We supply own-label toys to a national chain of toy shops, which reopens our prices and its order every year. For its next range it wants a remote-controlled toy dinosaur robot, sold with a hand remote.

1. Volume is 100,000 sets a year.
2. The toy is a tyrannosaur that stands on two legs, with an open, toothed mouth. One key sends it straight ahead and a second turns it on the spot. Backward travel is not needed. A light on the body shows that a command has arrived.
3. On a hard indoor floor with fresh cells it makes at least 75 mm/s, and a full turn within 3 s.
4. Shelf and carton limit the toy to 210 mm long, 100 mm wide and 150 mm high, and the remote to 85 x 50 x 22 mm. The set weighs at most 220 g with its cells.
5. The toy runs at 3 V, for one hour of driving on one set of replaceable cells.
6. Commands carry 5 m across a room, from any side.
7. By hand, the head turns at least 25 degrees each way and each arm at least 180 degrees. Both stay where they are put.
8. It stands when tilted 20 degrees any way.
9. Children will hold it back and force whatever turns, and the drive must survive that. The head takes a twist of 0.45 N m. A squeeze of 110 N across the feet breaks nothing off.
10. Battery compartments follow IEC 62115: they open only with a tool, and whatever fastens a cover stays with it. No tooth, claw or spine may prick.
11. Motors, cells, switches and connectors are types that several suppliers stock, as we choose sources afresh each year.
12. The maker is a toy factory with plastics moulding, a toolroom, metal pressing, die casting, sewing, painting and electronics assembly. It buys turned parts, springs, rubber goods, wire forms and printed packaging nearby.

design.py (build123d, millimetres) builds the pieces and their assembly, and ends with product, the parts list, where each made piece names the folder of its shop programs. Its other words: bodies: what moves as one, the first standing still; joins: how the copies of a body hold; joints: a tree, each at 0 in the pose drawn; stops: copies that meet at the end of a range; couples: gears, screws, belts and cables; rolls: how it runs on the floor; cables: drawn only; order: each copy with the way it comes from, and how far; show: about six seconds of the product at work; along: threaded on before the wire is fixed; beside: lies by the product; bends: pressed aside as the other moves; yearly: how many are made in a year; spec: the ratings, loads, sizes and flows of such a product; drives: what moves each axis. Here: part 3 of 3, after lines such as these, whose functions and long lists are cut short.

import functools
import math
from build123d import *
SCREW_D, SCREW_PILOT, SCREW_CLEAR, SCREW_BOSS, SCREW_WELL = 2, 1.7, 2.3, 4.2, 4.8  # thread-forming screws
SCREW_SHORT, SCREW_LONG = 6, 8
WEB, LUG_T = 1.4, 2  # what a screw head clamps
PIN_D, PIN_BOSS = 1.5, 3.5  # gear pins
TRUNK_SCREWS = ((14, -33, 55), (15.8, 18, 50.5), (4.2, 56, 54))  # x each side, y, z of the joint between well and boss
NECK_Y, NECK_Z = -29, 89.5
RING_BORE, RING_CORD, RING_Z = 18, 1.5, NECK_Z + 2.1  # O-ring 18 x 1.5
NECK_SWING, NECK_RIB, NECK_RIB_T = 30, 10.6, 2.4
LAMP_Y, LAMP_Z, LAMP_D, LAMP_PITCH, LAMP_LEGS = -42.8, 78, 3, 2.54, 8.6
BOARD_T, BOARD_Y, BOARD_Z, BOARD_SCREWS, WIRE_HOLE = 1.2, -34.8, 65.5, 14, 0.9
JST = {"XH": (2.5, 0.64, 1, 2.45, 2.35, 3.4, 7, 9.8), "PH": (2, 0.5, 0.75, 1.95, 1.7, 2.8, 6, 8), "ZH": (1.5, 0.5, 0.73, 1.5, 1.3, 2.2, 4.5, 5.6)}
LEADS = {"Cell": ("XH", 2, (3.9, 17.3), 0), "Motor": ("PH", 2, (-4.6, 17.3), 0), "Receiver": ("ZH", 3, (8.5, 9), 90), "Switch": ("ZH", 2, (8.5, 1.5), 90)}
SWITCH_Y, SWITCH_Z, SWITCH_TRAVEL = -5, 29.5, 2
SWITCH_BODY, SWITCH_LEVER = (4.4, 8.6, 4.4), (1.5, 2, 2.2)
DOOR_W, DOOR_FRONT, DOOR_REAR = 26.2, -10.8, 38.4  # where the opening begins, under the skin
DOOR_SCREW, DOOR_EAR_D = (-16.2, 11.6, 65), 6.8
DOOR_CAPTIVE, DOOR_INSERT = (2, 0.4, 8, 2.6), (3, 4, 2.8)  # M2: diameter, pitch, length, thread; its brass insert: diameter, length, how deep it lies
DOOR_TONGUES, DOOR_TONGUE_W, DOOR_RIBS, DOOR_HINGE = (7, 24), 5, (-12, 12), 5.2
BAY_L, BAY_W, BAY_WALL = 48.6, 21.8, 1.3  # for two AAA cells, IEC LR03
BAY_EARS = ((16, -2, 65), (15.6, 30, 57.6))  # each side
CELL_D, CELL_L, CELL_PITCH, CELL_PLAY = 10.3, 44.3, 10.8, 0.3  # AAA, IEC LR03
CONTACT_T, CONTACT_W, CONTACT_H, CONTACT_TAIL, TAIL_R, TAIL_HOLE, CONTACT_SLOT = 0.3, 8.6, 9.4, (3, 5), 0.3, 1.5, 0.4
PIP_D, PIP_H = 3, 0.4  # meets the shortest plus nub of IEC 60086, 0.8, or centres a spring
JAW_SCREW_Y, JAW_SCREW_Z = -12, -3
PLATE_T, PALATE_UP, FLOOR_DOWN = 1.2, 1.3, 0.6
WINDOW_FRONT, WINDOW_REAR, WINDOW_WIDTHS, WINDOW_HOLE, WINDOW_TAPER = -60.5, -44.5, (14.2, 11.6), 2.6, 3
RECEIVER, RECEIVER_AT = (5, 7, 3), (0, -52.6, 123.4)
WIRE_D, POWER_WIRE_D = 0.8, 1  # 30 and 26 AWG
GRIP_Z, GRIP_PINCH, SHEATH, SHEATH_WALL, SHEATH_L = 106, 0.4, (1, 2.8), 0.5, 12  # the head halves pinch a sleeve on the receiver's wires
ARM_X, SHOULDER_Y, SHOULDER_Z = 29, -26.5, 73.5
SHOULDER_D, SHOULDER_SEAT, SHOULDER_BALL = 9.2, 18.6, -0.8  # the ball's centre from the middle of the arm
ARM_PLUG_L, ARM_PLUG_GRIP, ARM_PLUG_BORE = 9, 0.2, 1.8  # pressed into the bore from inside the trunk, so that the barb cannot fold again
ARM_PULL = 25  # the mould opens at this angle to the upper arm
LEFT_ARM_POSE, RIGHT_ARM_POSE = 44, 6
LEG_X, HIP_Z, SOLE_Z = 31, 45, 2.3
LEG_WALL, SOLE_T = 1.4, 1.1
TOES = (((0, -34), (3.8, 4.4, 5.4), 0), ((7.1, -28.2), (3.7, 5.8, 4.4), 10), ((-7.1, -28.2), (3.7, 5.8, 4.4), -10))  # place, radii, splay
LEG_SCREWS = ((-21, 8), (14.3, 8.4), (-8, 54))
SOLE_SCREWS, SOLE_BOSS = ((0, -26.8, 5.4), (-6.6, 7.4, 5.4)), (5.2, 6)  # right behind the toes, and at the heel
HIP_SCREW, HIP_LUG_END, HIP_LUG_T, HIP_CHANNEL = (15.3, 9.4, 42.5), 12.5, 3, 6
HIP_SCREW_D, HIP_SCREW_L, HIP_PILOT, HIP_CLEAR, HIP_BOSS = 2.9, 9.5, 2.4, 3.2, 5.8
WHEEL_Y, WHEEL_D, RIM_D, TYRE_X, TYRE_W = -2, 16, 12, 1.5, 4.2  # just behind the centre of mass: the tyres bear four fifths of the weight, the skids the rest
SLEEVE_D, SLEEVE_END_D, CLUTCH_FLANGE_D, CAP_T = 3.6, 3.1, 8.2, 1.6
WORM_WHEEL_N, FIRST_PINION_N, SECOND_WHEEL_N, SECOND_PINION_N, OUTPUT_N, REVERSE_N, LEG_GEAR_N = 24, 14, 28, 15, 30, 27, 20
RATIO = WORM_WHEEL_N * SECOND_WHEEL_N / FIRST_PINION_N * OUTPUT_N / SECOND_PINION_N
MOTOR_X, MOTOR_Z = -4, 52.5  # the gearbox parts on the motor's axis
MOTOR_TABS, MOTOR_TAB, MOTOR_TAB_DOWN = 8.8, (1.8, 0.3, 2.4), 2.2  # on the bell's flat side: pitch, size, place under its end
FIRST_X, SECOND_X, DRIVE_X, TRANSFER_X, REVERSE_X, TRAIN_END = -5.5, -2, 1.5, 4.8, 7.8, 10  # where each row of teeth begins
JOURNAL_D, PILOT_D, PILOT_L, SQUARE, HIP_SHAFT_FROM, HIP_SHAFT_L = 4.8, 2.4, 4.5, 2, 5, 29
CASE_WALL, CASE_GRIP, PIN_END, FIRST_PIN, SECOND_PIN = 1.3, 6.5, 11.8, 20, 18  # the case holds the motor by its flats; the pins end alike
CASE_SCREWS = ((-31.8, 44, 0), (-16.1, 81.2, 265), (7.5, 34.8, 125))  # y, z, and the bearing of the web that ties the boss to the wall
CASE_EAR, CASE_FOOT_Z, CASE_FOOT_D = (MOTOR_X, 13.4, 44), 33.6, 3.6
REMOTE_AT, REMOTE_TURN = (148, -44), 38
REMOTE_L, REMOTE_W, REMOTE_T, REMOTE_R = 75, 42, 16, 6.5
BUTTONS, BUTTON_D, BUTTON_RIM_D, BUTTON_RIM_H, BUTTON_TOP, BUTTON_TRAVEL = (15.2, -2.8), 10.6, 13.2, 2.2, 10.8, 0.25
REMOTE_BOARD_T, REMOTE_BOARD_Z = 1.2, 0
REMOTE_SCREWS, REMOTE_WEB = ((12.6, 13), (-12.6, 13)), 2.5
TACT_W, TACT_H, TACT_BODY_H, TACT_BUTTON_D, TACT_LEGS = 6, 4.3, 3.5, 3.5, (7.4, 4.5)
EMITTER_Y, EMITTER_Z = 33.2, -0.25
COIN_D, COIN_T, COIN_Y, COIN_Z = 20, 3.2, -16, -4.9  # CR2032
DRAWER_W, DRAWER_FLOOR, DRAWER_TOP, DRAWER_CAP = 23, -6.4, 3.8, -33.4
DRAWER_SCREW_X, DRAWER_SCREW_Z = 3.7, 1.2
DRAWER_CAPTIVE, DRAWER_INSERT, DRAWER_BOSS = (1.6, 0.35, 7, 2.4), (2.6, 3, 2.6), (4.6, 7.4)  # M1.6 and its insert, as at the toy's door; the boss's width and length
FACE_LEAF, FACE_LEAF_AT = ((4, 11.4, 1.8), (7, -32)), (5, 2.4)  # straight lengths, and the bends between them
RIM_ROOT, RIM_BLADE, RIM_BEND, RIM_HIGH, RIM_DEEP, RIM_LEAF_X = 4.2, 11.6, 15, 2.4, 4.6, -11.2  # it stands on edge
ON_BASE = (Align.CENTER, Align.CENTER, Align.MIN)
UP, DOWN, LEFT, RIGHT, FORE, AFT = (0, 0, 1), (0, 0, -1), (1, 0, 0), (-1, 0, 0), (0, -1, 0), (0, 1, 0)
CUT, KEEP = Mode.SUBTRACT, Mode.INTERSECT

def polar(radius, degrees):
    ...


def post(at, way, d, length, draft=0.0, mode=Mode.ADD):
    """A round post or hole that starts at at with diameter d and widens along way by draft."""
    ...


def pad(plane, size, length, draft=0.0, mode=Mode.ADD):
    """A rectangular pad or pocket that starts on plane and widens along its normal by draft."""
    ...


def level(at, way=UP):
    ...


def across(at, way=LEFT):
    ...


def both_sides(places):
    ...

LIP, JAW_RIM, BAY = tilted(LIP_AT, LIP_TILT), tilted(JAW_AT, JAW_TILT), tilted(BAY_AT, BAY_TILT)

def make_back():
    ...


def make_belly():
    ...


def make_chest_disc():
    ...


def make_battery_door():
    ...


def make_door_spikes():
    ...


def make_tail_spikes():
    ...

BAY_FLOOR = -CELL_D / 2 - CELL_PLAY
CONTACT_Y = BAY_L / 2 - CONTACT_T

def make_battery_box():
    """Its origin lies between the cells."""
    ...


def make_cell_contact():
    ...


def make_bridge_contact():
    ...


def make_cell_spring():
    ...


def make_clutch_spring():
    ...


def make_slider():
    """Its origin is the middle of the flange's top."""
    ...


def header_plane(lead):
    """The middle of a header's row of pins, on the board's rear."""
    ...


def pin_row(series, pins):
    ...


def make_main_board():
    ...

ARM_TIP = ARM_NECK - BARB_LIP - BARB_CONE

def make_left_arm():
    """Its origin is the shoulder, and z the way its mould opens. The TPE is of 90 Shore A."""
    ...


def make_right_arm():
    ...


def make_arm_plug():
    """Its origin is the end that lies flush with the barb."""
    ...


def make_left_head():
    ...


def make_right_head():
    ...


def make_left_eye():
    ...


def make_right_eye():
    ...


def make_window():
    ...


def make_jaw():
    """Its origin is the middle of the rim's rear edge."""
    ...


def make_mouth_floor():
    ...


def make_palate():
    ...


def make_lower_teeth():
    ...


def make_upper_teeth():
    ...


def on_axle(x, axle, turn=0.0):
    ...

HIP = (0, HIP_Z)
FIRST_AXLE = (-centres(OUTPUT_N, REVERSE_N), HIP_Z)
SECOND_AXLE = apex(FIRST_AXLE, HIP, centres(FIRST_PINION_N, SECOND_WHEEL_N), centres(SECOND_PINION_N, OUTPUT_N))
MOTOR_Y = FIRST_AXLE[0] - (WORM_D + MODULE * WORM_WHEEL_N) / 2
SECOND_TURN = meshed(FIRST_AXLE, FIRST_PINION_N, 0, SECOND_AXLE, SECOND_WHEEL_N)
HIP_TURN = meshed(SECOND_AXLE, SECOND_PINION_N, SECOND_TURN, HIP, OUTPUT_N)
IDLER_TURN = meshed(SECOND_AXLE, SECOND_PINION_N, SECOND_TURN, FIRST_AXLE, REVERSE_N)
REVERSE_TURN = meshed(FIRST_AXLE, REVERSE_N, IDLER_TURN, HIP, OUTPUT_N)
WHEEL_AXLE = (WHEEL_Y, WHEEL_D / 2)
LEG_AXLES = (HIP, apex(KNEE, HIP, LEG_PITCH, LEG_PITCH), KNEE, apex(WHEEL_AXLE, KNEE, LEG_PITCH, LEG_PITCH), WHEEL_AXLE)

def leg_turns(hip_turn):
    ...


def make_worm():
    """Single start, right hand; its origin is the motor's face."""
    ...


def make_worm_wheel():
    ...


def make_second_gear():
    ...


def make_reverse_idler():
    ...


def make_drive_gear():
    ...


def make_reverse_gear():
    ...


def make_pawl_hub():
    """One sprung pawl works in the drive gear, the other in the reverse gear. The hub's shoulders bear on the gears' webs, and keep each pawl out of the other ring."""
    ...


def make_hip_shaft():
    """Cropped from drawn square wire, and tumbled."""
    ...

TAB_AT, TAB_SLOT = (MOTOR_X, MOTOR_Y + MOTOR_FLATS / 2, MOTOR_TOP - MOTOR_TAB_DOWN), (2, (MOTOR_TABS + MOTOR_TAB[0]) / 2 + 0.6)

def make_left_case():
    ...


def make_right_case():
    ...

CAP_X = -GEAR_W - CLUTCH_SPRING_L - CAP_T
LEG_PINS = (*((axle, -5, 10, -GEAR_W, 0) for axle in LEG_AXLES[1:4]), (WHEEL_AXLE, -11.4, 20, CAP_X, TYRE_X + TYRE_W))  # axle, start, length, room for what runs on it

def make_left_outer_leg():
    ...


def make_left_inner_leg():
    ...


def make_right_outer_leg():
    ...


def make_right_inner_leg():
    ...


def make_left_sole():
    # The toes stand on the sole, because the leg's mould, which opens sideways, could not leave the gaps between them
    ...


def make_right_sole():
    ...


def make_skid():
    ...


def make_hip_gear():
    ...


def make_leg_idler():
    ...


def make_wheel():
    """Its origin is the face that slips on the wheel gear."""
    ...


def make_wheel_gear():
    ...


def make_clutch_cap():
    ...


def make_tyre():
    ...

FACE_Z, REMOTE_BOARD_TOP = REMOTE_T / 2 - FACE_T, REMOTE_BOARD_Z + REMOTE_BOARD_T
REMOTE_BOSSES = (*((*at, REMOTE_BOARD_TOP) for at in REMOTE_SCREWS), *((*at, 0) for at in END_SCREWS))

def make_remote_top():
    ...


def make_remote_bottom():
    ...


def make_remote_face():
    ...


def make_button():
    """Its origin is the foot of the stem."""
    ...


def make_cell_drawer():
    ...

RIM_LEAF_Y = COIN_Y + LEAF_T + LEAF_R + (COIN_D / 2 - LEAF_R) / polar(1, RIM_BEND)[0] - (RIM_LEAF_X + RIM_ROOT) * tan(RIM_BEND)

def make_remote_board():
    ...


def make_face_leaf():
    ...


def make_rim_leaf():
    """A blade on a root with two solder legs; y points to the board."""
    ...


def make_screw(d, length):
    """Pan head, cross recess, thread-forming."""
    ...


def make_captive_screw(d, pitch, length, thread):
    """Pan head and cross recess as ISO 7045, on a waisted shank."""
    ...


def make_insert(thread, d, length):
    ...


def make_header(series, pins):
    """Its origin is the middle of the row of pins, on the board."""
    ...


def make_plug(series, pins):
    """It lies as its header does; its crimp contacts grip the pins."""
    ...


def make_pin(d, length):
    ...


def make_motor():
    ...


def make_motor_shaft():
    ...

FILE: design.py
def make_cell():
    with BuildPart() as cell:
        Cylinder(CELL_D / 2, CELL_L - 1.2, align=ON_BASE)
        chamfer(cell.edges().filter_by(GeomType.CIRCLE), 0.4)
        Cylinder(1.85, CELL_L, align=ON_BASE)
    return cell.part

def make_coin_cell():
    with BuildPart() as cell:
        Cylinder(COIN_D / 2, COIN_T - 0.3, align=ON_BASE)
        fillet(cell.edges().filter_by(GeomType.CIRCLE), 0.4)
        Cylinder(COIN_D / 2 - 1.2, COIN_T, align=ON_BASE)
    return cell.part


def make_lamp():
    with BuildPart() as lamp:
        Cylinder(LAMP_D / 2, 5.15, align=ON_BASE)
        fillet(lamp.edges().group_by(Axis.Z)[-1], 1.45)
        Cylinder(1.9, 1, align=ON_BASE)
        for side in (1, -1):
            pad(level((side * LAMP_PITCH / 2, 0, 0), DOWN), (0.5, 0.5), LAMP_LEGS)
    return lamp.part


def make_receiver():
    with BuildPart() as receiver:
        Box(*RECEIVER, align=ON_BASE)
        post((0, -0.6, RECEIVER[2]), UP, WINDOW_HOLE - 0.3, 1.1, -20)  # lens
        for x in (-1.8, 0, 1.8):
            pad(level((x, RECEIVER[1] / 2, 0.4), AFT), (0.5, 0.4), 3)
    return receiver.part


def make_o_ring():
    with BuildPart() as ring:
        Torus((RING_BORE + RING_CORD) / 2, RING_CORD / 2)
    return ring.part


def make_wire_sleeve():
    with BuildPart() as sleeve:
        with BuildSketch():
            SlotOverall(SHEATH[1] + 2 * SHEATH_WALL, SHEATH[0] + 2 * SHEATH_WALL, rotation=90)
            SlotOverall(SHEATH[1], SHEATH[0], rotation=90, mode=CUT)
        extrude(amount=SHEATH_L / 2, both=True)
    return sleeve.part


def make_switch_body():
    """Its origin is the middle of the face that the lever leaves."""
    with BuildPart() as body:
        Box(*SWITCH_BODY, align=ON_BASE)
        Box(SWITCH_LEVER[0] + 0.1, SWITCH_LEVER[1] + SWITCH_TRAVEL, 1.6, align=ON_BASE, mode=CUT)
        for y in (-2, 0, 2):
            pad(across((SWITCH_BODY[0] / 2, y, 3.2)), (0.6, 0.3), 3)
    return body.part


def make_switch_lever():
    with BuildPart() as lever:
        pad(level((0, 0, 1.55), DOWN), SWITCH_LEVER[:2], SWITCH_LEVER[2] + 1.55)
    return lever.part


def make_key_body():
    with BuildPart() as body:
        Box(TACT_W, TACT_W, TACT_BODY_H, align=ON_BASE)
        post((0, 0, TACT_BODY_H), DOWN, TACT_BUTTON_D + 0.2, 0.8 + BUTTON_TRAVEL, mode=CUT)
        with GridLocations(*TACT_LEGS, 2, 2):
            Box(1.6, 0.7, 0.3, align=ON_BASE)
    return body.part


def make_key_plunger():
    with BuildPart() as plunger:
        post((0, 0, TACT_BODY_H - 0.8), UP, TACT_BUTTON_D, TACT_H - TACT_BODY_H + 0.8)
    return plunger.part


# ---- Places
HERE = Location()
BOARD = level((0, BOARD_Y, BOARD_Z), FORE)
REMOTE = Location((*REMOTE_AT, REMOTE_L / 2), (0, 0, REMOTE_TURN)) * Rot(90, 0, 0)
MOTOR = Location((MOTOR_X, MOTOR_Y, MOTOR_Z), (180, 0, 0))
SIDES = {"left": 1, "right": -1}


def facing(at, way):
    return Location(Plane(at, z_dir=way))


def in_bay(x, y, z, way):
    return Location(BAY) * Location(level((x, y, z), way))


def in_leg(side, x, axle, turn=0.0):
    return Location(Plane((side * (LEG_X + x), *axle), x_dir=(0, *polar(1, turn)), z_dir=(side, 0, 0)))


def shoulder(side, pose):
    return Location((side * ARM_X, SHOULDER_Y, SHOULDER_Z), (pose + ARM_PULL, 0, 0))


def on_board(lead):
    return Location(BOARD) * Location(header_plane(lead))


def under_remote_board(at):
    return REMOTE * Location(Plane((*at, REMOTE_BOARD_Z), x_dir=FORE, z_dir=DOWN))


def remote_point(*at):
    return list((REMOTE * Pos(*at)).position)


def remote_way(*way):
    return list((REMOTE * Pos(*way)).position - REMOTE.position)


if __name__ == "__main__":
    short, long, hip_screw = make_screw(SCREW_D, SCREW_SHORT), make_screw(SCREW_D, SCREW_LONG), make_screw(HIP_SCREW_D, HIP_SCREW_L)
    drawer_screw, drawer_insert = make_captive_screw(*DRAWER_CAPTIVE), make_insert(DRAWER_CAPTIVE[0], *DRAWER_INSERT[:2])
    cell, cell_contact, cell_spring, lamp = make_cell(), make_cell_contact(), make_cell_spring(), make_lamp()
    hip_shaft, hip_gear, leg_idler, wheel, tyre, skid = make_hip_shaft(), make_hip_gear(), make_leg_idler(), make_wheel(), make_tyre(), make_skid()
    wheel_gear, clutch_spring, clutch_cap, arm_plug = make_wheel_gear(), make_clutch_spring(), make_clutch_cap(), make_arm_plug()
    button, key_body, key_plunger = make_button(), make_key_body(), make_key_plunger()
    turns, sides = leg_turns(HIP_TURN), SIDES.values()
    assembly = Compound(children=[
        HERE * make_belly(),  # Belly-1
        HERE * make_back(),  # Back-1
        HERE * make_chest_disc(),  # Chest disc-1
        HERE * make_battery_door(),  # Battery door-1
        HERE * make_door_spikes(),  # Door spikes-1
        HERE * make_tail_spikes(),  # Tail spikes-1
        Location(BAY) * make_battery_box(),  # Battery box-1
        in_bay(0, -CONTACT_Y, BAY_FLOOR, FORE) * make_bridge_contact(),  # Bridge contact-1
        *[in_bay(side * CELL_PITCH / 2, BAY_L / 2, BAY_FLOOR, FORE) * cell_contact for side in sides],  # Cell contact
        *[in_bay(side * CELL_PITCH / 2, -side * CONTACT_Y, 0, (0, side, 0)) * cell_spring for side in sides],  # Cell spring
        *[in_bay(side * CELL_PITCH / 2, side * (CONTACT_Y - PIP_H - CELL_L), 0, (0, side, 0)) * cell for side in sides],  # Cell
        Location(BOARD) * make_main_board(),  # Main board-1
        Location(level((0, LAMP_Y, LAMP_Z), FORE)) * lamp,  # Chest lamp-1
        on_board("Cell") * make_header(*LEADS["Cell"][:2]),  # Cell header-1
        on_board("Cell") * make_plug(*LEADS["Cell"][:2]),  # Cell plug-1
        on_board("Motor") * make_header(*LEADS["Motor"][:2]),  # Motor header-1
        on_board("Motor") * make_plug(*LEADS["Motor"][:2]),  # Motor plug-1
        on_board("Receiver") * make_header(*LEADS["Receiver"][:2]),  # Receiver header-1
        on_board("Receiver") * make_plug(*LEADS["Receiver"][:2]),  # Receiver plug-1
        on_board("Switch") * make_header(*LEADS["Switch"][:2]),  # Switch header-1
        on_board("Switch") * make_plug(*LEADS["Switch"][:2]),  # Switch plug-1
        Pos(0, SWITCH_Y, SWITCH_Z) * make_switch_body(),  # Switch body-1
        Pos(0, SWITCH_Y - SWITCH_TRAVEL / 2, SWITCH_Z) * make_switch_lever(),  # Switch lever-1
        Pos(0, SWITCH_Y - SWITCH_TRAVEL / 2, SWITCH_Z - 0.1) * make_slider(),  # Slider-1
        Pos(0, NECK_Y, RING_Z) * make_o_ring(),  # Neck ring-1
        HERE * make_left_head(),  # Left head-1
        HERE * make_right_head(),  # Right head-1
        HERE * make_left_eye(),  # Left eye-1
        HERE * make_right_eye(),  # Right eye-1
        HERE * make_window(),  # Window-1
        Pos(RECEIVER_AT) * make_receiver(),  # Receiver-1
        Pos(0, NECK_Y, GRIP_Z) * make_wire_sleeve(),  # Wire sleeve-1
        Location(LIP.offset(PALATE_UP)) * make_palate(),  # Palate-1
        Location(LIP.offset(PALATE_UP + PLATE_T)) * Rot(0, 180, 0) * make_upper_teeth(),  # Upper teeth-1
        Location(JAW_RIM) * make_jaw(),  # Jaw-1
        Location(JAW_RIM.offset(-FLOOR_DOWN - PLATE_T)) * make_mouth_floor(),  # Mouth floor-1
        Location(JAW_RIM.offset(-FLOOR_DOWN - PLATE_T)) * make_lower_teeth(),  # Lower teeth-1
        shoulder(1, LEFT_ARM_POSE) * make_left_arm(),  # Left arm-1
        shoulder(-1, RIGHT_ARM_POSE) * make_right_arm(),  # Right arm-1
        *[facing((side * (ARM_X + ARM_TIP), SHOULDER_Y, SHOULDER_Z), (side, 0, 0)) * arm_plug for side in sides],  # Arm plug
        HERE * make_left_case(),  # Left case-1
        HERE * make_right_case(),  # Right case-1
        MOTOR * make_motor(),  # Motor-1
        MOTOR * make_motor_shaft(),  # Motor shaft-1
        MOTOR * make_worm(),  # Worm-1
        on_axle(0, FIRST_AXLE) * make_worm_wheel(),  # Worm wheel-1
        on_axle(0, SECOND_AXLE, SECOND_TURN) * make_second_gear(),  # Second gear-1
        on_axle(0, HIP, HIP_TURN) * make_drive_gear(),  # Drive gear-1
        on_axle(0, FIRST_AXLE, IDLER_TURN) * make_reverse_idler(),  # Reverse idler-1
        on_axle(0, HIP, REVERSE_TURN) * make_reverse_gear(),  # Reverse gear-1
        on_axle(0, HIP, HIP_TURN) * make_pawl_hub(),  # Pawl hub-1
        on_axle(PIN_END - FIRST_PIN, FIRST_AXLE) * make_pin(PIN_D, FIRST_PIN),  # First pin-1
        on_axle(PIN_END - SECOND_PIN, SECOND_AXLE) * make_pin(PIN_D, SECOND_PIN),  # Second pin-1
        *[in_leg(side, HIP_SHAFT_FROM - LEG_X, HIP, HIP_TURN) * hip_shaft for side in sides],  # Hip shaft
        Pos(LEG_X, 0, 0) * make_left_outer_leg(),  # Left outer leg-1
        Pos(LEG_X, 0, 0) * make_left_inner_leg(),  # Left inner leg-1
        Pos(LEG_X, 0, 0) * make_left_sole(),  # Left sole-1
        Pos(-LEG_X, 0, 0) * make_right_outer_leg(),  # Right outer leg-1
        Pos(-LEG_X, 0, 0) * make_right_inner_leg(),  # Right inner leg-1
        Pos(-LEG_X, 0, 0) * make_right_sole(),  # Right sole-1
        *[Pos(side * LEG_X, TOES[0][0][1], SOLE_Z) * skid for side in sides],  # Skid
        *[in_leg(side, 0, HIP, HIP_TURN) * hip_gear for side in sides],  # Hip gear
        *[in_leg(side, 0, LEG_AXLES[k], turns[k]) * leg_idler for side in sides for k in (1, 2, 3)],  # Leg idler
        *[in_leg(side, 0, WHEEL_AXLE, turns[4]) * wheel for side in sides],  # Wheel
        *[in_leg(side, TYRE_X, WHEEL_AXLE) * tyre for side in sides],  # Tyre
        *[in_leg(side, 0, WHEEL_AXLE, turns[4]) * wheel_gear for side in sides],  # Wheel gear
        *[in_leg(side, CAP_X + CAP_T, WHEEL_AXLE) * clutch_spring for side in sides],  # Clutch spring
        *[in_leg(side, CAP_X, WHEEL_AXLE) * clutch_cap for side in sides],  # Clutch cap
        *[in_leg(side, start, axle) * make_pin(PIN_D, length) for side in sides for axle, start, length, *_ in LEG_PINS[:3]],  # Idler pin
        *[in_leg(side, start, axle) * make_pin(PIN_D, length) for side in sides for axle, start, length, *_ in LEG_PINS[3:]],  # Wheel axle
        *[facing((side * (LEG_X - WEB), y, z), (-side, 0, 0)) * short for side in sides for y, z in LEG_SCREWS],  # Leg screw
        *[facing((side * (LEG_X + x), y, z - SOLE_T - 0.1), DOWN) * short for side in sides for x, y, z in SOLE_SCREWS],  # Sole screw
        *[facing((x, y, z + HIP_LUG_T), UP) * hip_screw for x, y, z in both_sides([HIP_SCREW])],  # Hip screw
        facing(Vector(CASE_EAR) + Vector(UP) * LUG_T, UP) * short,  # Ear screw-1
        *[facing((MOTOR_X - WEB, y, z), RIGHT) * short for y, z, _ in CASE_SCREWS],  # Case screw
        *[facing((x, y, z - WEB), DOWN) * long for x, y, z in both_sides(TRUNK_SCREWS)],  # Trunk screw
        *[facing((x, y, z - WEB), DOWN) * short for x, y, z in both_sides(BAY_EARS)],  # Box screw
        *[facing((0, BOARD_Y, BOARD_Z + side * BOARD_SCREWS / 2), AFT) * short for side in sides],  # Board screw
        Pos(DOOR_SCREW) * Pos(0, 0, -WEB - DOOR_INSERT[2]) * make_insert(DOOR_CAPTIVE[0], *DOOR_INSERT[:2]),  # Door insert-1
        Pos(DOOR_SCREW) * make_captive_screw(*DOOR_CAPTIVE),  # Door screw-1
        Location(JAW_RIM) * Pos(0, JAW_SCREW_Y, JAW_SCREW_Z) * short,  # Jaw screw-1
        REMOTE * make_remote_top(),  # Remote top-1
        REMOTE * make_remote_bottom(),  # Remote bottom-1
        REMOTE * make_remote_face(),  # Remote face-1
        REMOTE * make_cell_drawer(),  # Cell drawer-1
        REMOTE * Pos(0, 0, REMOTE_BOARD_Z) * make_remote_board(),  # Remote board-1
        *[REMOTE * Pos(0, y, REMOTE_BOARD_TOP + TACT_H) * button for y in BUTTONS],  # Button
        *[REMOTE * Pos(0, y, REMOTE_BOARD_TOP) * key_body for y in BUTTONS],  # Key body
        *[REMOTE * Pos(0, y, REMOTE_BOARD_TOP) * key_plunger for y in BUTTONS],  # Key plunger
        REMOTE * Location(level((0, EMITTER_Y, EMITTER_Z), AFT)) * lamp,  # Emitter-1
        under_remote_board(FACE_LEAF_AT) * make_face_leaf(),  # Face leaf-1
        REMOTE * Location(level((RIM_LEAF_X, RIM_LEAF_Y, REMOTE_BOARD_Z - RIM_DEEP), FORE)) * make_rim_leaf(),  # Rim leaf-1
        REMOTE * Pos(0, COIN_Y, COIN_Z) * make_coin_cell(),  # Coin cell-1
        *[REMOTE * facing((x, y, REMOTE_BOARD_Z - REMOTE_WEB), DOWN) * long for x, y, _ in REMOTE_BOSSES],  # Remote screw
        *[REMOTE * facing((side * DRAWER_SCREW_X, DRAWER_CAP + DRAWER_INSERT[2], DRAWER_SCREW_Z), FORE) * drawer_insert for side in sides],  # Drawer insert
        *[REMOTE * facing((side * DRAWER_SCREW_X, DRAWER_CAP - WEB, DRAWER_SCREW_Z), FORE) * drawer_screw for side in sides],  # Drawer screw
    ])


# ---- Product
def made(name, material, finish, **more):
    return {name: {"folder": name.lower().replace(" ", "_"), "material": material, "finish": finish, **more}}


def numbered(name, *numbers):
    return [f"{name}-{k}" for k in numbers]


def put(copies, way=None, travel=30, **more):
    step = {"put": [copies] if isinstance(copies, str) else copies, **more}
    return {**step, "from": list(way), "travel": travel} if way else step


def hinge(name, at, axis=LEFT, **more):
    return {"name": name, "type": "hinge", "on": "frame", "moves": name, "at": list(at), "axis": list(axis), **more}


def mesh(follower, driver, ratio, *between):
    return {"follows": follower, "drive": driver, "ratio": ratio, "between": list(between)}


def captive(d, pitch, length, thread):
    return {"bought": f"captive screw M{d} x {length}, cross pan head, waisted, thread {thread} long", "material": "steel", "finish": "zinc steel", "grams": round(0.026 * d ** 3, 2),
            "threads": [{"male": True, "d": d, "pitch": pitch, "from": [0, 0, thread - length], "to": [0, 0, -length]}]}


def wire(colour, d, *points):
    """A wire through points on the frame, or on the body that a point names first."""
    bodies = [p[0] if isinstance(p[0], str) else "frame" for p in points]
    spots = [Vector(*p[-3:]) for p in points]
    ways = [((b - p).normalized() if b != p else Vector()) + ((p - a).normalized() if a != p else Vector()) for a, p, b in zip(spots[:1] + spots, spots, spots[1:] + spots[-1:])]
    return {"d": d, "finish": f"{colour} plastic", "through": [[body, list(p), list(way.normalized())] for body, p, way in zip(bodies, spots, ways)]}


BLACK, WHITE, PALE, GREY, NATURAL = "#1c1c1e plastic", "#f4f4f8 plastic", "#dde2ee plastic", "#a9afbd plastic", "#eeeadf plastic"
POM = "acetal (POM)"
pieces = {}
for material, finish, names in (
        ("ABS", BLACK, ("Belly", "Back", "Chest disc", "Battery door", "Battery box", "Slider", "Left head", "Right head", "Palate", "Jaw", "Mouth floor", "Left outer leg",
                        "Left inner leg", "Right outer leg", "Right inner leg", "Skid", "Remote face", "Button")),
        ("ABS", WHITE, ("Left eye", "Right eye", "Remote top", "Remote bottom", "Cell drawer")),
        ("ABS", GREY, ("Left sole", "Right sole")),
        ("ABS", NATURAL, ("Left case", "Right case", "Arm plug")),
        ("PVC", PALE, ("Door spikes", "Tail spikes", "Upper teeth", "Lower teeth")),
        ("PC", "#3a1418 plastic", ("Window",)),
        ("TPE", BLACK, ("Left arm", "Right arm", "Tyre")),
        ("PA6", NATURAL, ("Worm", "Second gear", "Pawl hub", "Wheel gear")),
        (POM, WHITE, ("Worm wheel", "Clutch cap", "Drive gear", "Reverse idler", "Reverse gear", "Hip gear", "Leg idler", "Wheel")),
        ("steel C45", "zinc steel", ("Hip shaft",)),
        ("phosphor bronze", "nickel", ("Bridge contact", "Cell contact", "Face leaf", "Rim leaf")),
        ("spring steel", "nickel", ("Cell spring",)),
        ("stainless steel 304", "stainless steel", ("Clutch spring",)),
        ("FR4", "green", ("Main board", "Remote board"))):
    for name in names:
        pieces |= made(name, material, finish)
for name in ("Pawl hub", "Face leaf", "Rim leaf"):  # of the hub, only the two pawls bend
    pieces[name]["flexible"] = True
for name in ("Bridge contact", "Cell contact"):
    pieces[name]["set"] = True
MOTOR_NAME = "small brushed DC motor 130, 3 V, 12000 rpm, 2.1 A stalled, knurled shaft"
SWITCH_NAME, KEY_NAME = "slide switch SPDT 0.5 A 50 V, 8.6 x 4.4, right angle, 2 mm travel", "tactile switch 6 x 6 x 4.3, surface mount, 1.6 N"
pieces |= {
    **{f"{name} screw": {"bought": f"TAPPING {SCREW_D}x{SCREW_SHORT}"} for name in ("Leg", "Sole", "Ear", "Case", "Box", "Board", "Jaw")},
    **{f"{name} screw": {"bought": f"TAPPING {SCREW_D}x{SCREW_LONG}"} for name in ("Trunk", "Remote")},
    "Hip screw": {"bought": f"TAPPING {HIP_SCREW_D}x{HIP_SCREW_L}"},
    "Door screw": captive(*DOOR_CAPTIVE),
    "Door insert": {"bought": f"INSERT M{DOOR_CAPTIVE[0]}x{DOOR_INSERT[1]}"},
    "Drawer screw": captive(*DRAWER_CAPTIVE),
    "Drawer insert": {"bought": f"INSERT M{DRAWER_CAPTIVE[0]}x{DRAWER_INSERT[1]}"},
    "First pin": {"bought": f"ISO2338 {PIN_D}x{FIRST_PIN}"},
    "Second pin": {"bought": f"ISO2338 {PIN_D}x{SECOND_PIN}"},
    **{name: {"bought": f"ISO2338 {PIN_D}x{pin[2]}"} for name, pin in zip(("Idler pin", "Wheel axle"), LEG_PINS[2:])},
    **{f"{lead} {kind}": {"bought": f"JST {series} {what}, {pins} poles, {JST[series][0]} mm pitch", "material": "pa6", "finish": "white plastic", "grams": round(0.02 * pins * JST[series][0] ** 2, 2)}
       for lead, (series, pins, *_) in LEADS.items() for kind, what in (("header", "top-entry header"), ("plug", "plug with crimp contacts"))},
    "Neck ring": {"bought": f"ORING {RING_BORE}x{RING_CORD}"},
    "Wire sleeve": {"bought": "silicone sleeve 2 x 0.5, 12 long", "material": "silicone", "finish": "black rubber", "grams": 0.06},
    "Cell": {"bought": "CELL AAA", "grams": 11.5},
    "Coin cell": {"bought": "lithium coin cell CR2032, 3 V, 0.22 Ah", "material": "stainless steel", "finish": "stainless steel", "grams": 3},
    "Motor": {"bought": MOTOR_NAME, "material": "steel", "finish": "zinc steel", "grams": 16.6},
    "Motor shaft": {"bought": MOTOR_NAME, "material": "steel", "finish": "steel", "grams": 0.27},
    "Switch body": {"bought": SWITCH_NAME, "material": "zinc steel", "finish": "zinc steel", "grams": 0.37},
    "Switch lever": {"bought": SWITCH_NAME, "material": "pom", "finish": "black plastic", "grams": 0.04},
    "Key body": {"bought": KEY_NAME, "material": "pa6", "finish": "black plastic", "grams": 0.25},
    "Key plunger": {"bought": KEY_NAME, "material": "pom", "finish": "grey plastic", "grams": 0.03},
    "Chest lamp": {"bought": "red LED 3 mm, 2 V 10 mA", "material": "epoxy", "finish": "#8c1020 plastic", "grams": 0.12},
    "Emitter": {"bought": "infrared LED 3 mm, 940 nm, 1.35 V 100 mA, 65 mW/sr", "material": "epoxy", "finish": "clear", "grams": 0.12},
    "Receiver": {"bought": "infrared receiver module 38 kHz, 2 to 3.6 V, 3 leads", "material": "epoxy", "finish": "black plastic", "grams": 0.3}}

bodies = {
    "frame": ["Belly-1", "Back-1"],
    "motor": ["Motor shaft-1", "Worm-1"],
    "worm wheel": ["Worm wheel-1"],
    "second gear": ["Second gear-1"],
    "reverse idler": ["Reverse idler-1"],
    "reverse gear": ["Reverse gear-1"],
    "left hip shaft": ["Pawl hub-1", "Hip shaft-1", "Hip gear-1"],
    "right hip shaft": ["Drive gear-1", "Hip shaft-2", "Hip gear-2"],
    "head": ["Left head-1", "Right head-1", "Left eye-1", "Right eye-1", "Window-1", "Receiver-1", "Wire sleeve-1", "Palate-1", "Upper teeth-1", "Jaw-1", "Mouth floor-1", "Lower teeth-1", "Jaw screw-1"],
    "left arm": ["Left arm-1", "Arm plug-1"],
    "right arm": ["Right arm-1", "Arm plug-2"],
    "switch": ["Switch lever-1", "Slider-1"],
    "forward button": ["Button-1", "Key plunger-1"],
    "spin button": ["Button-2", "Key plunger-2"]}
ARM_SWING = (-219, 72)  # from the forearm level: up and over until the hand meets the thigh, and down until the elbow does
joints = [
    hinge("motor", (MOTOR_X, MOTOR_Y, MOTOR_Z), UP),
    hinge("worm wheel", (MOTOR_X, *FIRST_AXLE)),
    hinge("second gear", (DRIVE_X, *SECOND_AXLE)),
    hinge("reverse idler", (REVERSE_X, *FIRST_AXLE)),
    hinge("reverse gear", (REVERSE_X, *HIP)),
    hinge("head", (0, NECK_Y, RING_Z), UP, range=[-NECK_SWING, NECK_SWING], holds_by=["Neck ring-1", "Left head-1"]),
    *[hinge(f"{name} arm", (side * SHOULDER_SEAT, SHOULDER_Y, SHOULDER_Z), range=[end - pose for end in ARM_SWING], holds_by=[f"{name.title()} arm-1", "Back-1"])
      for (name, side), pose in zip(SIDES.items(), (LEFT_ARM_POSE, RIGHT_ARM_POSE))],
    {**hinge("switch", (0, SWITCH_Y, SWITCH_Z), AFT, range=[0, SWITCH_TRAVEL], holds_by=["Switch lever-1", "Switch body-1"]), "type": "slide"},
    # The buttons keep no setting: each key's dome pushes its button back
    *[{**hinge(name, remote_point(0, y, FACE_Z), remote_way(*DOWN), range=[0, BUTTON_TRAVEL], holds_by=[f"Key plunger-{k}", f"Key body-{k}"]), "type": "slide"}
      for k, (name, y) in enumerate(zip(("forward button", "spin button"), BUTTONS), 1)]]
# In forward running the drive gear takes the pawl hub along, and the reverse gear clicks past it.
couples = [
    mesh("worm wheel", "motor", 1 / WORM_WHEEL_N, "Worm wheel-1", "Worm-1"),
    mesh("second gear", "worm wheel", -FIRST_PINION_N / SECOND_WHEEL_N, "Second gear-1", "Worm wheel-1"),
    mesh("right hip shaft", "second gear", -SECOND_PINION_N / OUTPUT_N, "Drive gear-1", "Second gear-1"),
    mesh("reverse idler", "second gear", -SECOND_PINION_N / REVERSE_N, "Reverse idler-1", "Second gear-1"),
    mesh("reverse gear", "reverse idler", -REVERSE_N / OUTPUT_N, "Reverse gear-1", "Reverse idler-1"),
    # A ratchet: with the motor turned round the ratio is -1, as the reverse gear takes the hub forward, and the toy spins clockwise
    mesh("left hip shaft", "right hip shaft", 1, "Pawl hub-1", "Drive gear-1")]
joins = [
    ["Door insert-1", "Back-1", "press"], *[[copy, "Remote top-1", "press"] for copy in numbered("Drawer insert", 1, 2)],  # melted in, with a knurl that is drawn plain
    ["Arm plug-1", "Left arm-1", "press"], ["Arm plug-2", "Right arm-1", "press"],
    ["Door spikes-1", "Battery door-1", "glue"], ["Tail spikes-1", "Back-1", "glue"],
    *[[copy, "Battery box-1", "stake"] for copy in ("Bridge contact-1", "Cell contact-1", "Cell contact-2")],  # tails folded over
    ["Cell spring-1", "Bridge contact-1", "solder"], ["Cell spring-2", "Cell contact-2", "solder"],
    ["Chest lamp-1", "Main board-1", "solder"],
    *[[f"{lead} header-1", "Main board-1", "solder"] for lead in LEADS], *[[f"{lead} plug-1", f"{lead} header-1", "press"] for lead in LEADS],
    ["Left head-1", "Right head-1", "glue"], ["Left eye-1", "Left head-1", "glue"], ["Right eye-1", "Right head-1", "glue"], ["Receiver-1", "Window-1", "glue"],
    *[[copy, half, "glue"] for copy in ("Window-1", "Jaw-1") for half in ("Left head-1", "Right head-1")],
    ["Upper teeth-1", "Palate-1", "glue"], ["Lower teeth-1", "Mouth floor-1", "glue"],
    ["Worm-1", "Motor shaft-1", "press"],  # the shaft's knurl cuts into the worm, and is drawn plain
    *[[f"Clutch cap-{k}", f"Wheel-{k}", "weld"] for k in (1, 2)],  # ultrasonic, with a shear joint that is drawn as fused
    ["Remote face-1", "Remote top-1", "glue"],
    *[[copy, "Remote board-1", "solder"] for copy in ("Key body-1", "Key body-2", "Emitter-1", "Face leaf-1", "Rim leaf-1")]]
leg_groups = []
for k, (name, side) in enumerate(SIDES.items(), 1):
    out, inward, title, three = (side, 0, 0), (-side, 0, 0), name.title(), range(3 * k - 2, 3 * k + 1)
    train = [f"{name} hip shaft", *(f"{name} idler {i}" for i in (1, 2, 3)), f"{name} wheel"]
    gears, pins = [f"Hip gear-{k}", *numbered("Leg idler", *three), f"Wheel gear-{k}"], [*numbered("Idler pin", *three), f"Wheel axle-{k}"]
    clutch = [f"Wheel gear-{k}", f"Clutch spring-{k}", f"Clutch cap-{k}"]  # the gear slips on the wheel when overloaded
    bodies |= {**{body: [gear] for body, gear in zip(train[1:4], gears[1:4])}, train[4]: [f"Wheel-{k}", f"Tyre-{k}", *clutch]}
    joints += [hinge(body, (side * LEG_X, *axle)) for body, axle in zip(train, LEG_AXLES)]
    couples += [mesh(train[i + 1], train[i], -1, gears[i + 1], gears[i]) for i in range(4)]
    joins += [[f"Tyre-{k}", f"Wheel-{k}", "press"], [f"Skid-{k}", f"{title} sole-1", "glue"]]  # the tyre is stretched over its bead
    leg_groups += [
        {"group": f"{name} wheel", "steps": [put(f"Wheel-{k}"), put(f"Tyre-{k}", out, 10), *[put(copy, inward, 15) for copy in clutch]]},
        {"group": f"{name} sole", "steps": [put(f"{title} sole-1"), put(f"Skid-{k}", DOWN, 10)]},
        {"group": f"{name} leg", "steps": [
            put(f"{title} inner leg-1"), put(pins, out), *[put(gear, out) for gear in gears[:4]], put(f"@{name} wheel", out),
            put(f"{title} outer leg-1", out), put(numbered("Leg screw", *three), inward), put(f"@{name} sole", DOWN, 15), put(numbered("Sole screw", 2 * k - 1, 2 * k), DOWN, 15)]}]

BAY_UP, BAY_AFT, JAW_UP, LIP_UP = list(BAY.z_dir), list(BAY.y_dir), list(JAW_RIM.z_dir), list(LIP.z_dir)
FACE_WAY, BACK_WAY, END_WAY = remote_way(*UP), remote_way(*DOWN), remote_way(*FORE)
order = [
    {"group": "motor", "steps": [put(["Motor-1", "Motor shaft-1"]), put("Worm-1", DOWN, 12)]},
    {"group": "gearbox", "steps": [
        put("Right case-1"), put(["First pin-1", "Second pin-1"], LEFT),
        *[put(copy, LEFT) for copy in ("Worm wheel-1", "@motor", "Second gear-1", "Drive gear-1", "Pawl hub-1", "Reverse gear-1", "Reverse idler-1", "Left case-1")],
        put(numbered("Case screw", 1, 2, 3), RIGHT)]},
    *leg_groups,
    {"group": "lamp board", "steps": [put("Main board-1"), put("Chest lamp-1", FORE, 15), put([f"{lead} header-1" for lead in LEADS], AFT, 15)]},
    {"group": "chest", "steps": [put("Chest disc-1"), put("@lamp board", AFT, 20), put(numbered("Board screw", 1, 2), AFT, 15)]},
    {"group": "sprung bridge", "steps": [put("Bridge contact-1"), put("Cell spring-1", BAY_AFT, 10)]},
    {"group": "sprung contact", "steps": [put("Cell contact-2"), put("Cell spring-2", [-v for v in BAY_AFT], 10)]},
    {"group": "battery box", "steps": [put("Battery box-1"), *[put(copy, BAY_UP) for copy in ("@sprung bridge", "@sprung contact", "Cell contact-1")]]},
    {"group": "door", "steps": [put("Battery door-1"), put("Door spikes-1", DOWN)]},
    {"group": "mouth floor", "steps": [put("Mouth floor-1"), put("Lower teeth-1", [-v for v in JAW_UP], 10)]},
    {"group": "jaw", "steps": [put("Jaw-1"), put("@mouth floor", JAW_UP, 10), put("Jaw screw-1", JAW_UP, 15)]},
    {"group": "palate", "steps": [put("Palate-1"), put("Upper teeth-1", LIP_UP, 10)]},
    {"group": "window", "steps": [put("Window-1"), put("Receiver-1", DOWN, 10)]},
    {"group": "left head", "steps": [put("Left head-1"), put("Left eye-1", LEFT, 15), *[put(group, RIGHT) for group in ("@window", "Wire sleeve-1", "@palate", "@jaw")]]},
    {"group": "right head", "steps": [put("Right head-1"), put("Right eye-1", RIGHT, 15)]},
    {"group": "back", "steps": [  # the head is closed round the collar with the receiver's lead hanging through it
        put("Back-1"), put("Door insert-1", UP, 20), put("Tail spikes-1", DOWN), put("Left arm-1", LEFT), put("Right arm-1", RIGHT),
        *[put(f"Arm plug-{k}", path=[[-side * (ARM_PLUG_L + 2), 0, 0], [0, 0, -40]]) for k, side in enumerate(SIDES.values(), 1)],
        put("@battery box", DOWN, 40), put(numbered("Box screw", 1, 2, 3, 4), DOWN), put("Neck ring-1", UP, 10), put("@left head", LEFT, 45), put("@right head", RIGHT, 45)]},
    {"group": "remote board", "steps": [
        put("Remote board-1"), *[put([f"Key body-{k}", f"Key plunger-{k}"], FACE_WAY, 10) for k in (1, 2)], put(["Emitter-1", "Face leaf-1", "Rim leaf-1"], BACK_WAY, 10)]},
    {"group": "drawer", "steps": [put("Cell drawer-1"), put("Coin cell-1", FACE_WAY, 10)]},

    {"group": "remote", "steps": [
        put("Remote top-1"), put(numbered("Drawer insert", 1, 2), END_WAY, 15), put("Remote face-1", FACE_WAY, 10), put(numbered("Button", 1, 2), BACK_WAY, 15), put("@remote board", BACK_WAY, 15), put("Remote bottom-1", BACK_WAY, 15),
        put(numbered("Remote screw", 1, 2, 3, 4), BACK_WAY, 15), put("@drawer", END_WAY, 35), put(numbered("Drawer screw", 1, 2), END_WAY, 15)]},
    put("Belly-1"), put("Slider-1", UP, 60), put(["Switch body-1", "Switch lever-1"], UP, 60), put("@gearbox", UP, 60), put("Ear screw-1", UP, 50),
    put("Hip shaft-1", LEFT), put("Hip shaft-2", RIGHT), put("@left leg", LEFT), put("@right leg", RIGHT), put(numbered("Hip screw", 1, 2), UP, 50),
    put("@chest", (0, *polar(1, 110)), 50), *[put(f"{lead} plug-1", path=[[0, 6, 0], [0, 0, 40]]) for lead in reversed(LEADS)],
    put("@back", UP, 60), put(numbered("Trunk screw", *range(1, 7)), DOWN, 40),
    put("Cell-1", BAY_UP), put("Cell-2", BAY_UP),
    put("@door", path=[list(BAY.x_dir * -1.6 + BAY.z_dir * 1.3), list(BAY.z_dir * 30 + BAY.y_dir * 10)],
        turn={"at": list(BAY.from_local_coords((DOOR_W / 2, 0, DOOR_HINGE))), "axis": BAY_AFT, "angle": 15}), put("Door screw-1", UP),
    put("@remote", UP, 20)]

# Supply: two AAA cells, 3 V, on plug J1, through a resettable fuse of 1.5 A; 0.25 A running, 0.55 A with both clutches slipping, 2.1 A at the instant of starting.
# Slide switch: plug J4; it feeds the controller, receiver and lamp, 10 mA, and with it off the bridge is shut. Motor: four-transistor bridge, plug J2.
# Receiver: plug J3, through the neck collar. Chest lamp: soldered in the board. There is no brake, encoder or fan. Remote: one CR2032, 3 V, 8 mA with a key down; 80 mA in pulses from its reservoir.
# Each lead is soldered to its unit on the bench. Those of the cells and the receiver have a loop of slack, so that the back lifts 50 mm and they can be unplugged.
# The controller is to ramp the motor up over 0.1 s, and to stop it 0.2 s after the last command; neither board's firmware is part of the design
def plug_ends(lead):
    series, pins, *_ = LEADS[lead]
    return [tuple((on_board(lead) * Pos(x, 0, JST[series][-1])).position) for x in pin_row(series, pins)]


def beside(points, *shift):
    return [tuple(Vector(p) + Vector(shift)) for p in points]


plus_tail, minus_tail = (tuple(BAY.from_local_coords((side * CELL_PITCH / 2, BAY_L / 2 + 1.8, BAY_FLOOR - BAY_WALL - TAIL_R - CONTACT_T))) for side in (1, -1))
cell_ends, motor_ends, receiver_ends, switch_ends = (plug_ends(lead) for lead in LEADS)
right_tab, left_tab = (tuple(Vector(TAB_AT) + Vector(side * MOTOR_TABS / 2, MOTOR_TAB[2], 0)) for side in (-1, 1))
flank = ((8.5, -17.5, 80), (12.6, -15.5, 72), (14.8, -12, 62), (14.6, -2, 57.6), (12.6, 10, 56.4), (7, 18, 52.5))
under_motor = ((8.2, -26.2, 57), (8, -26.4, 46), (8, -24, 37), (8.8, -15, 33.2))
receiver_loop = ((11.4, -21.6, 67), (13.2, -20, 58), (13.4, -20.6, 51), (13.4, -24, 48.6), (13.4, -27.2, 51), (13.2, -27.6, 58), (11.8, -26.6, 68))
tail_loop = ((4, 36, 42), (5.4, 44.5, 43.2), (5.4, 48.4, 47.4), (5.4, 45.6, 51.4), (5.4, 41, 51.6))
cables = [
    wire("red", POWER_WIRE_D, cell_ends[0], (3.8, -20.2, 82), *beside(flank, -0.9, 0, -1), (3, 27, 45.5), *tail_loop, plus_tail),
    wire("black", POWER_WIRE_D, cell_ends[1], (5.8, -21.4, 82.8), *flank, (2, 26, 49), *[(-x, y, z) for x, y, z in tail_loop], minus_tail),
    wire("blue", POWER_WIRE_D, motor_ends[0], (-6.2, -23, 83), (-8.4, -17, 83), (-8.6, -13.2, 79.5), right_tab),
    wire("yellow", POWER_WIRE_D, motor_ends[1], (-3.4, -23, 83.4), (-2, -17, 85), (-0.2, -12.6, 82.6), (0.4, -12.4, 78), left_tab),
    wire("green", WIRE_D, switch_ends[0], (8.4, -26.6, 64), *under_motor, (8, -7, 32.7), (5.2, SWITCH_Y, SWITCH_Z + 3.2)),
    wire("green", WIRE_D, switch_ends[1], (9, -25.6, 65.2), *beside(under_motor, 0.9, 0.6, 0.3), (8.8, -5, 33), (5.2, SWITCH_Y + 2, SWITCH_Z + 3.2)),
    *[wire(colour, WIRE_D, end, (9, -25.6, end[2] - 0.4), *beside(receiver_loop, 0.85 * i, 0, 0), (10.6 + 0.85 * i, -23.6, 79), (8 + 0.3 * i, -22.7 - 0.85 * i, 85 + 0.4 * i), (1.6, -23.4 - 0.85 * i, 87.2), (0, -25.6 - 0.85 * i, 92),
           *[("head", 0, NECK_Y + (1 - i) * (WIRE_D + 0.05), GRIP_Z + up) for up in (-SHEATH_L / 2 - 1, 0, SHEATH_L / 2 + 1)], ("head", 1.8 - 1.8 * i, -34, 120), ("head", 1.8 - 1.8 * i, RECEIVER_AT[1] + RECEIVER[1] / 2 + 3, RECEIVER_AT[2] + 0.4))
      for i, (colour, end) in enumerate(zip(("red", "black", "white"), receiver_ends))]]

product = {
    "name": "Mini Robotosaurus, infrared toy dinosaur with remote",
    "yearly": 100000,
    "pieces": pieces,
    "bodies": bodies,
    "joins": joins,
    "joints": joints,
    "couples": couples,
    "stops": [{"joint": "head", "at": NECK_SWING, "between": ["Left head-1", "Back-1"]}, {"joint": "head", "at": -NECK_SWING, "between": ["Right head-1", "Back-1"]}],
    "bends": [["Pawl hub-1", "Reverse gear-1"]],  # in a spin the drive gear bends the other pawl instead
    # One motor turns both wheels at 96 to 1: 115 rpm and 95 mm/s on a hard floor, 94 rpm at its rated load. A tyre skids at 4 mN m, its clutch at 10
    "drives": [{"joint": "motor", "by": ["Motor-1", "Motor shaft-1"], "rated": 0.0007, "peak": 0.0035, "speed": 54000}],
    "rolls": {"along": list(FORE), "wheels": [[f"{name} wheel", f"Tyre-{k}"] for k, name in enumerate(SIDES, 1)], "driven_by": "right wheel"},
    "beside": ["Remote top-1"],
    "cables": cables,
    "order": order,
    "show": [{"move": {"switch": SWITCH_TRAVEL}, "seconds": 0.4},
             {"move": {"left arm": -60, "right arm": -30, "head": 25}, "seconds": 1},
             {"move": {"forward button": BUTTON_TRAVEL}, "light": True, "seconds": 0.2},
             {"move": {"motor": 360 * RATIO * 3}, "light": True, "seconds": 2, "steady": True},
             {"move": {"forward button": 0}, "seconds": 0.2},
             {"move": {"left arm": -150, "right arm": -110, "head": -25}, "seconds": 1.2},
             {"move": {"left arm": 0, "right arm": 0, "head": 0}, "seconds": 1.2}],
    "spec": {"grams": 192, "volts": 3, "run_hours": 1, "loads": [{"joint": "head", "newton_metres": 0.45}]}}  # a child's twist, as toys are tested
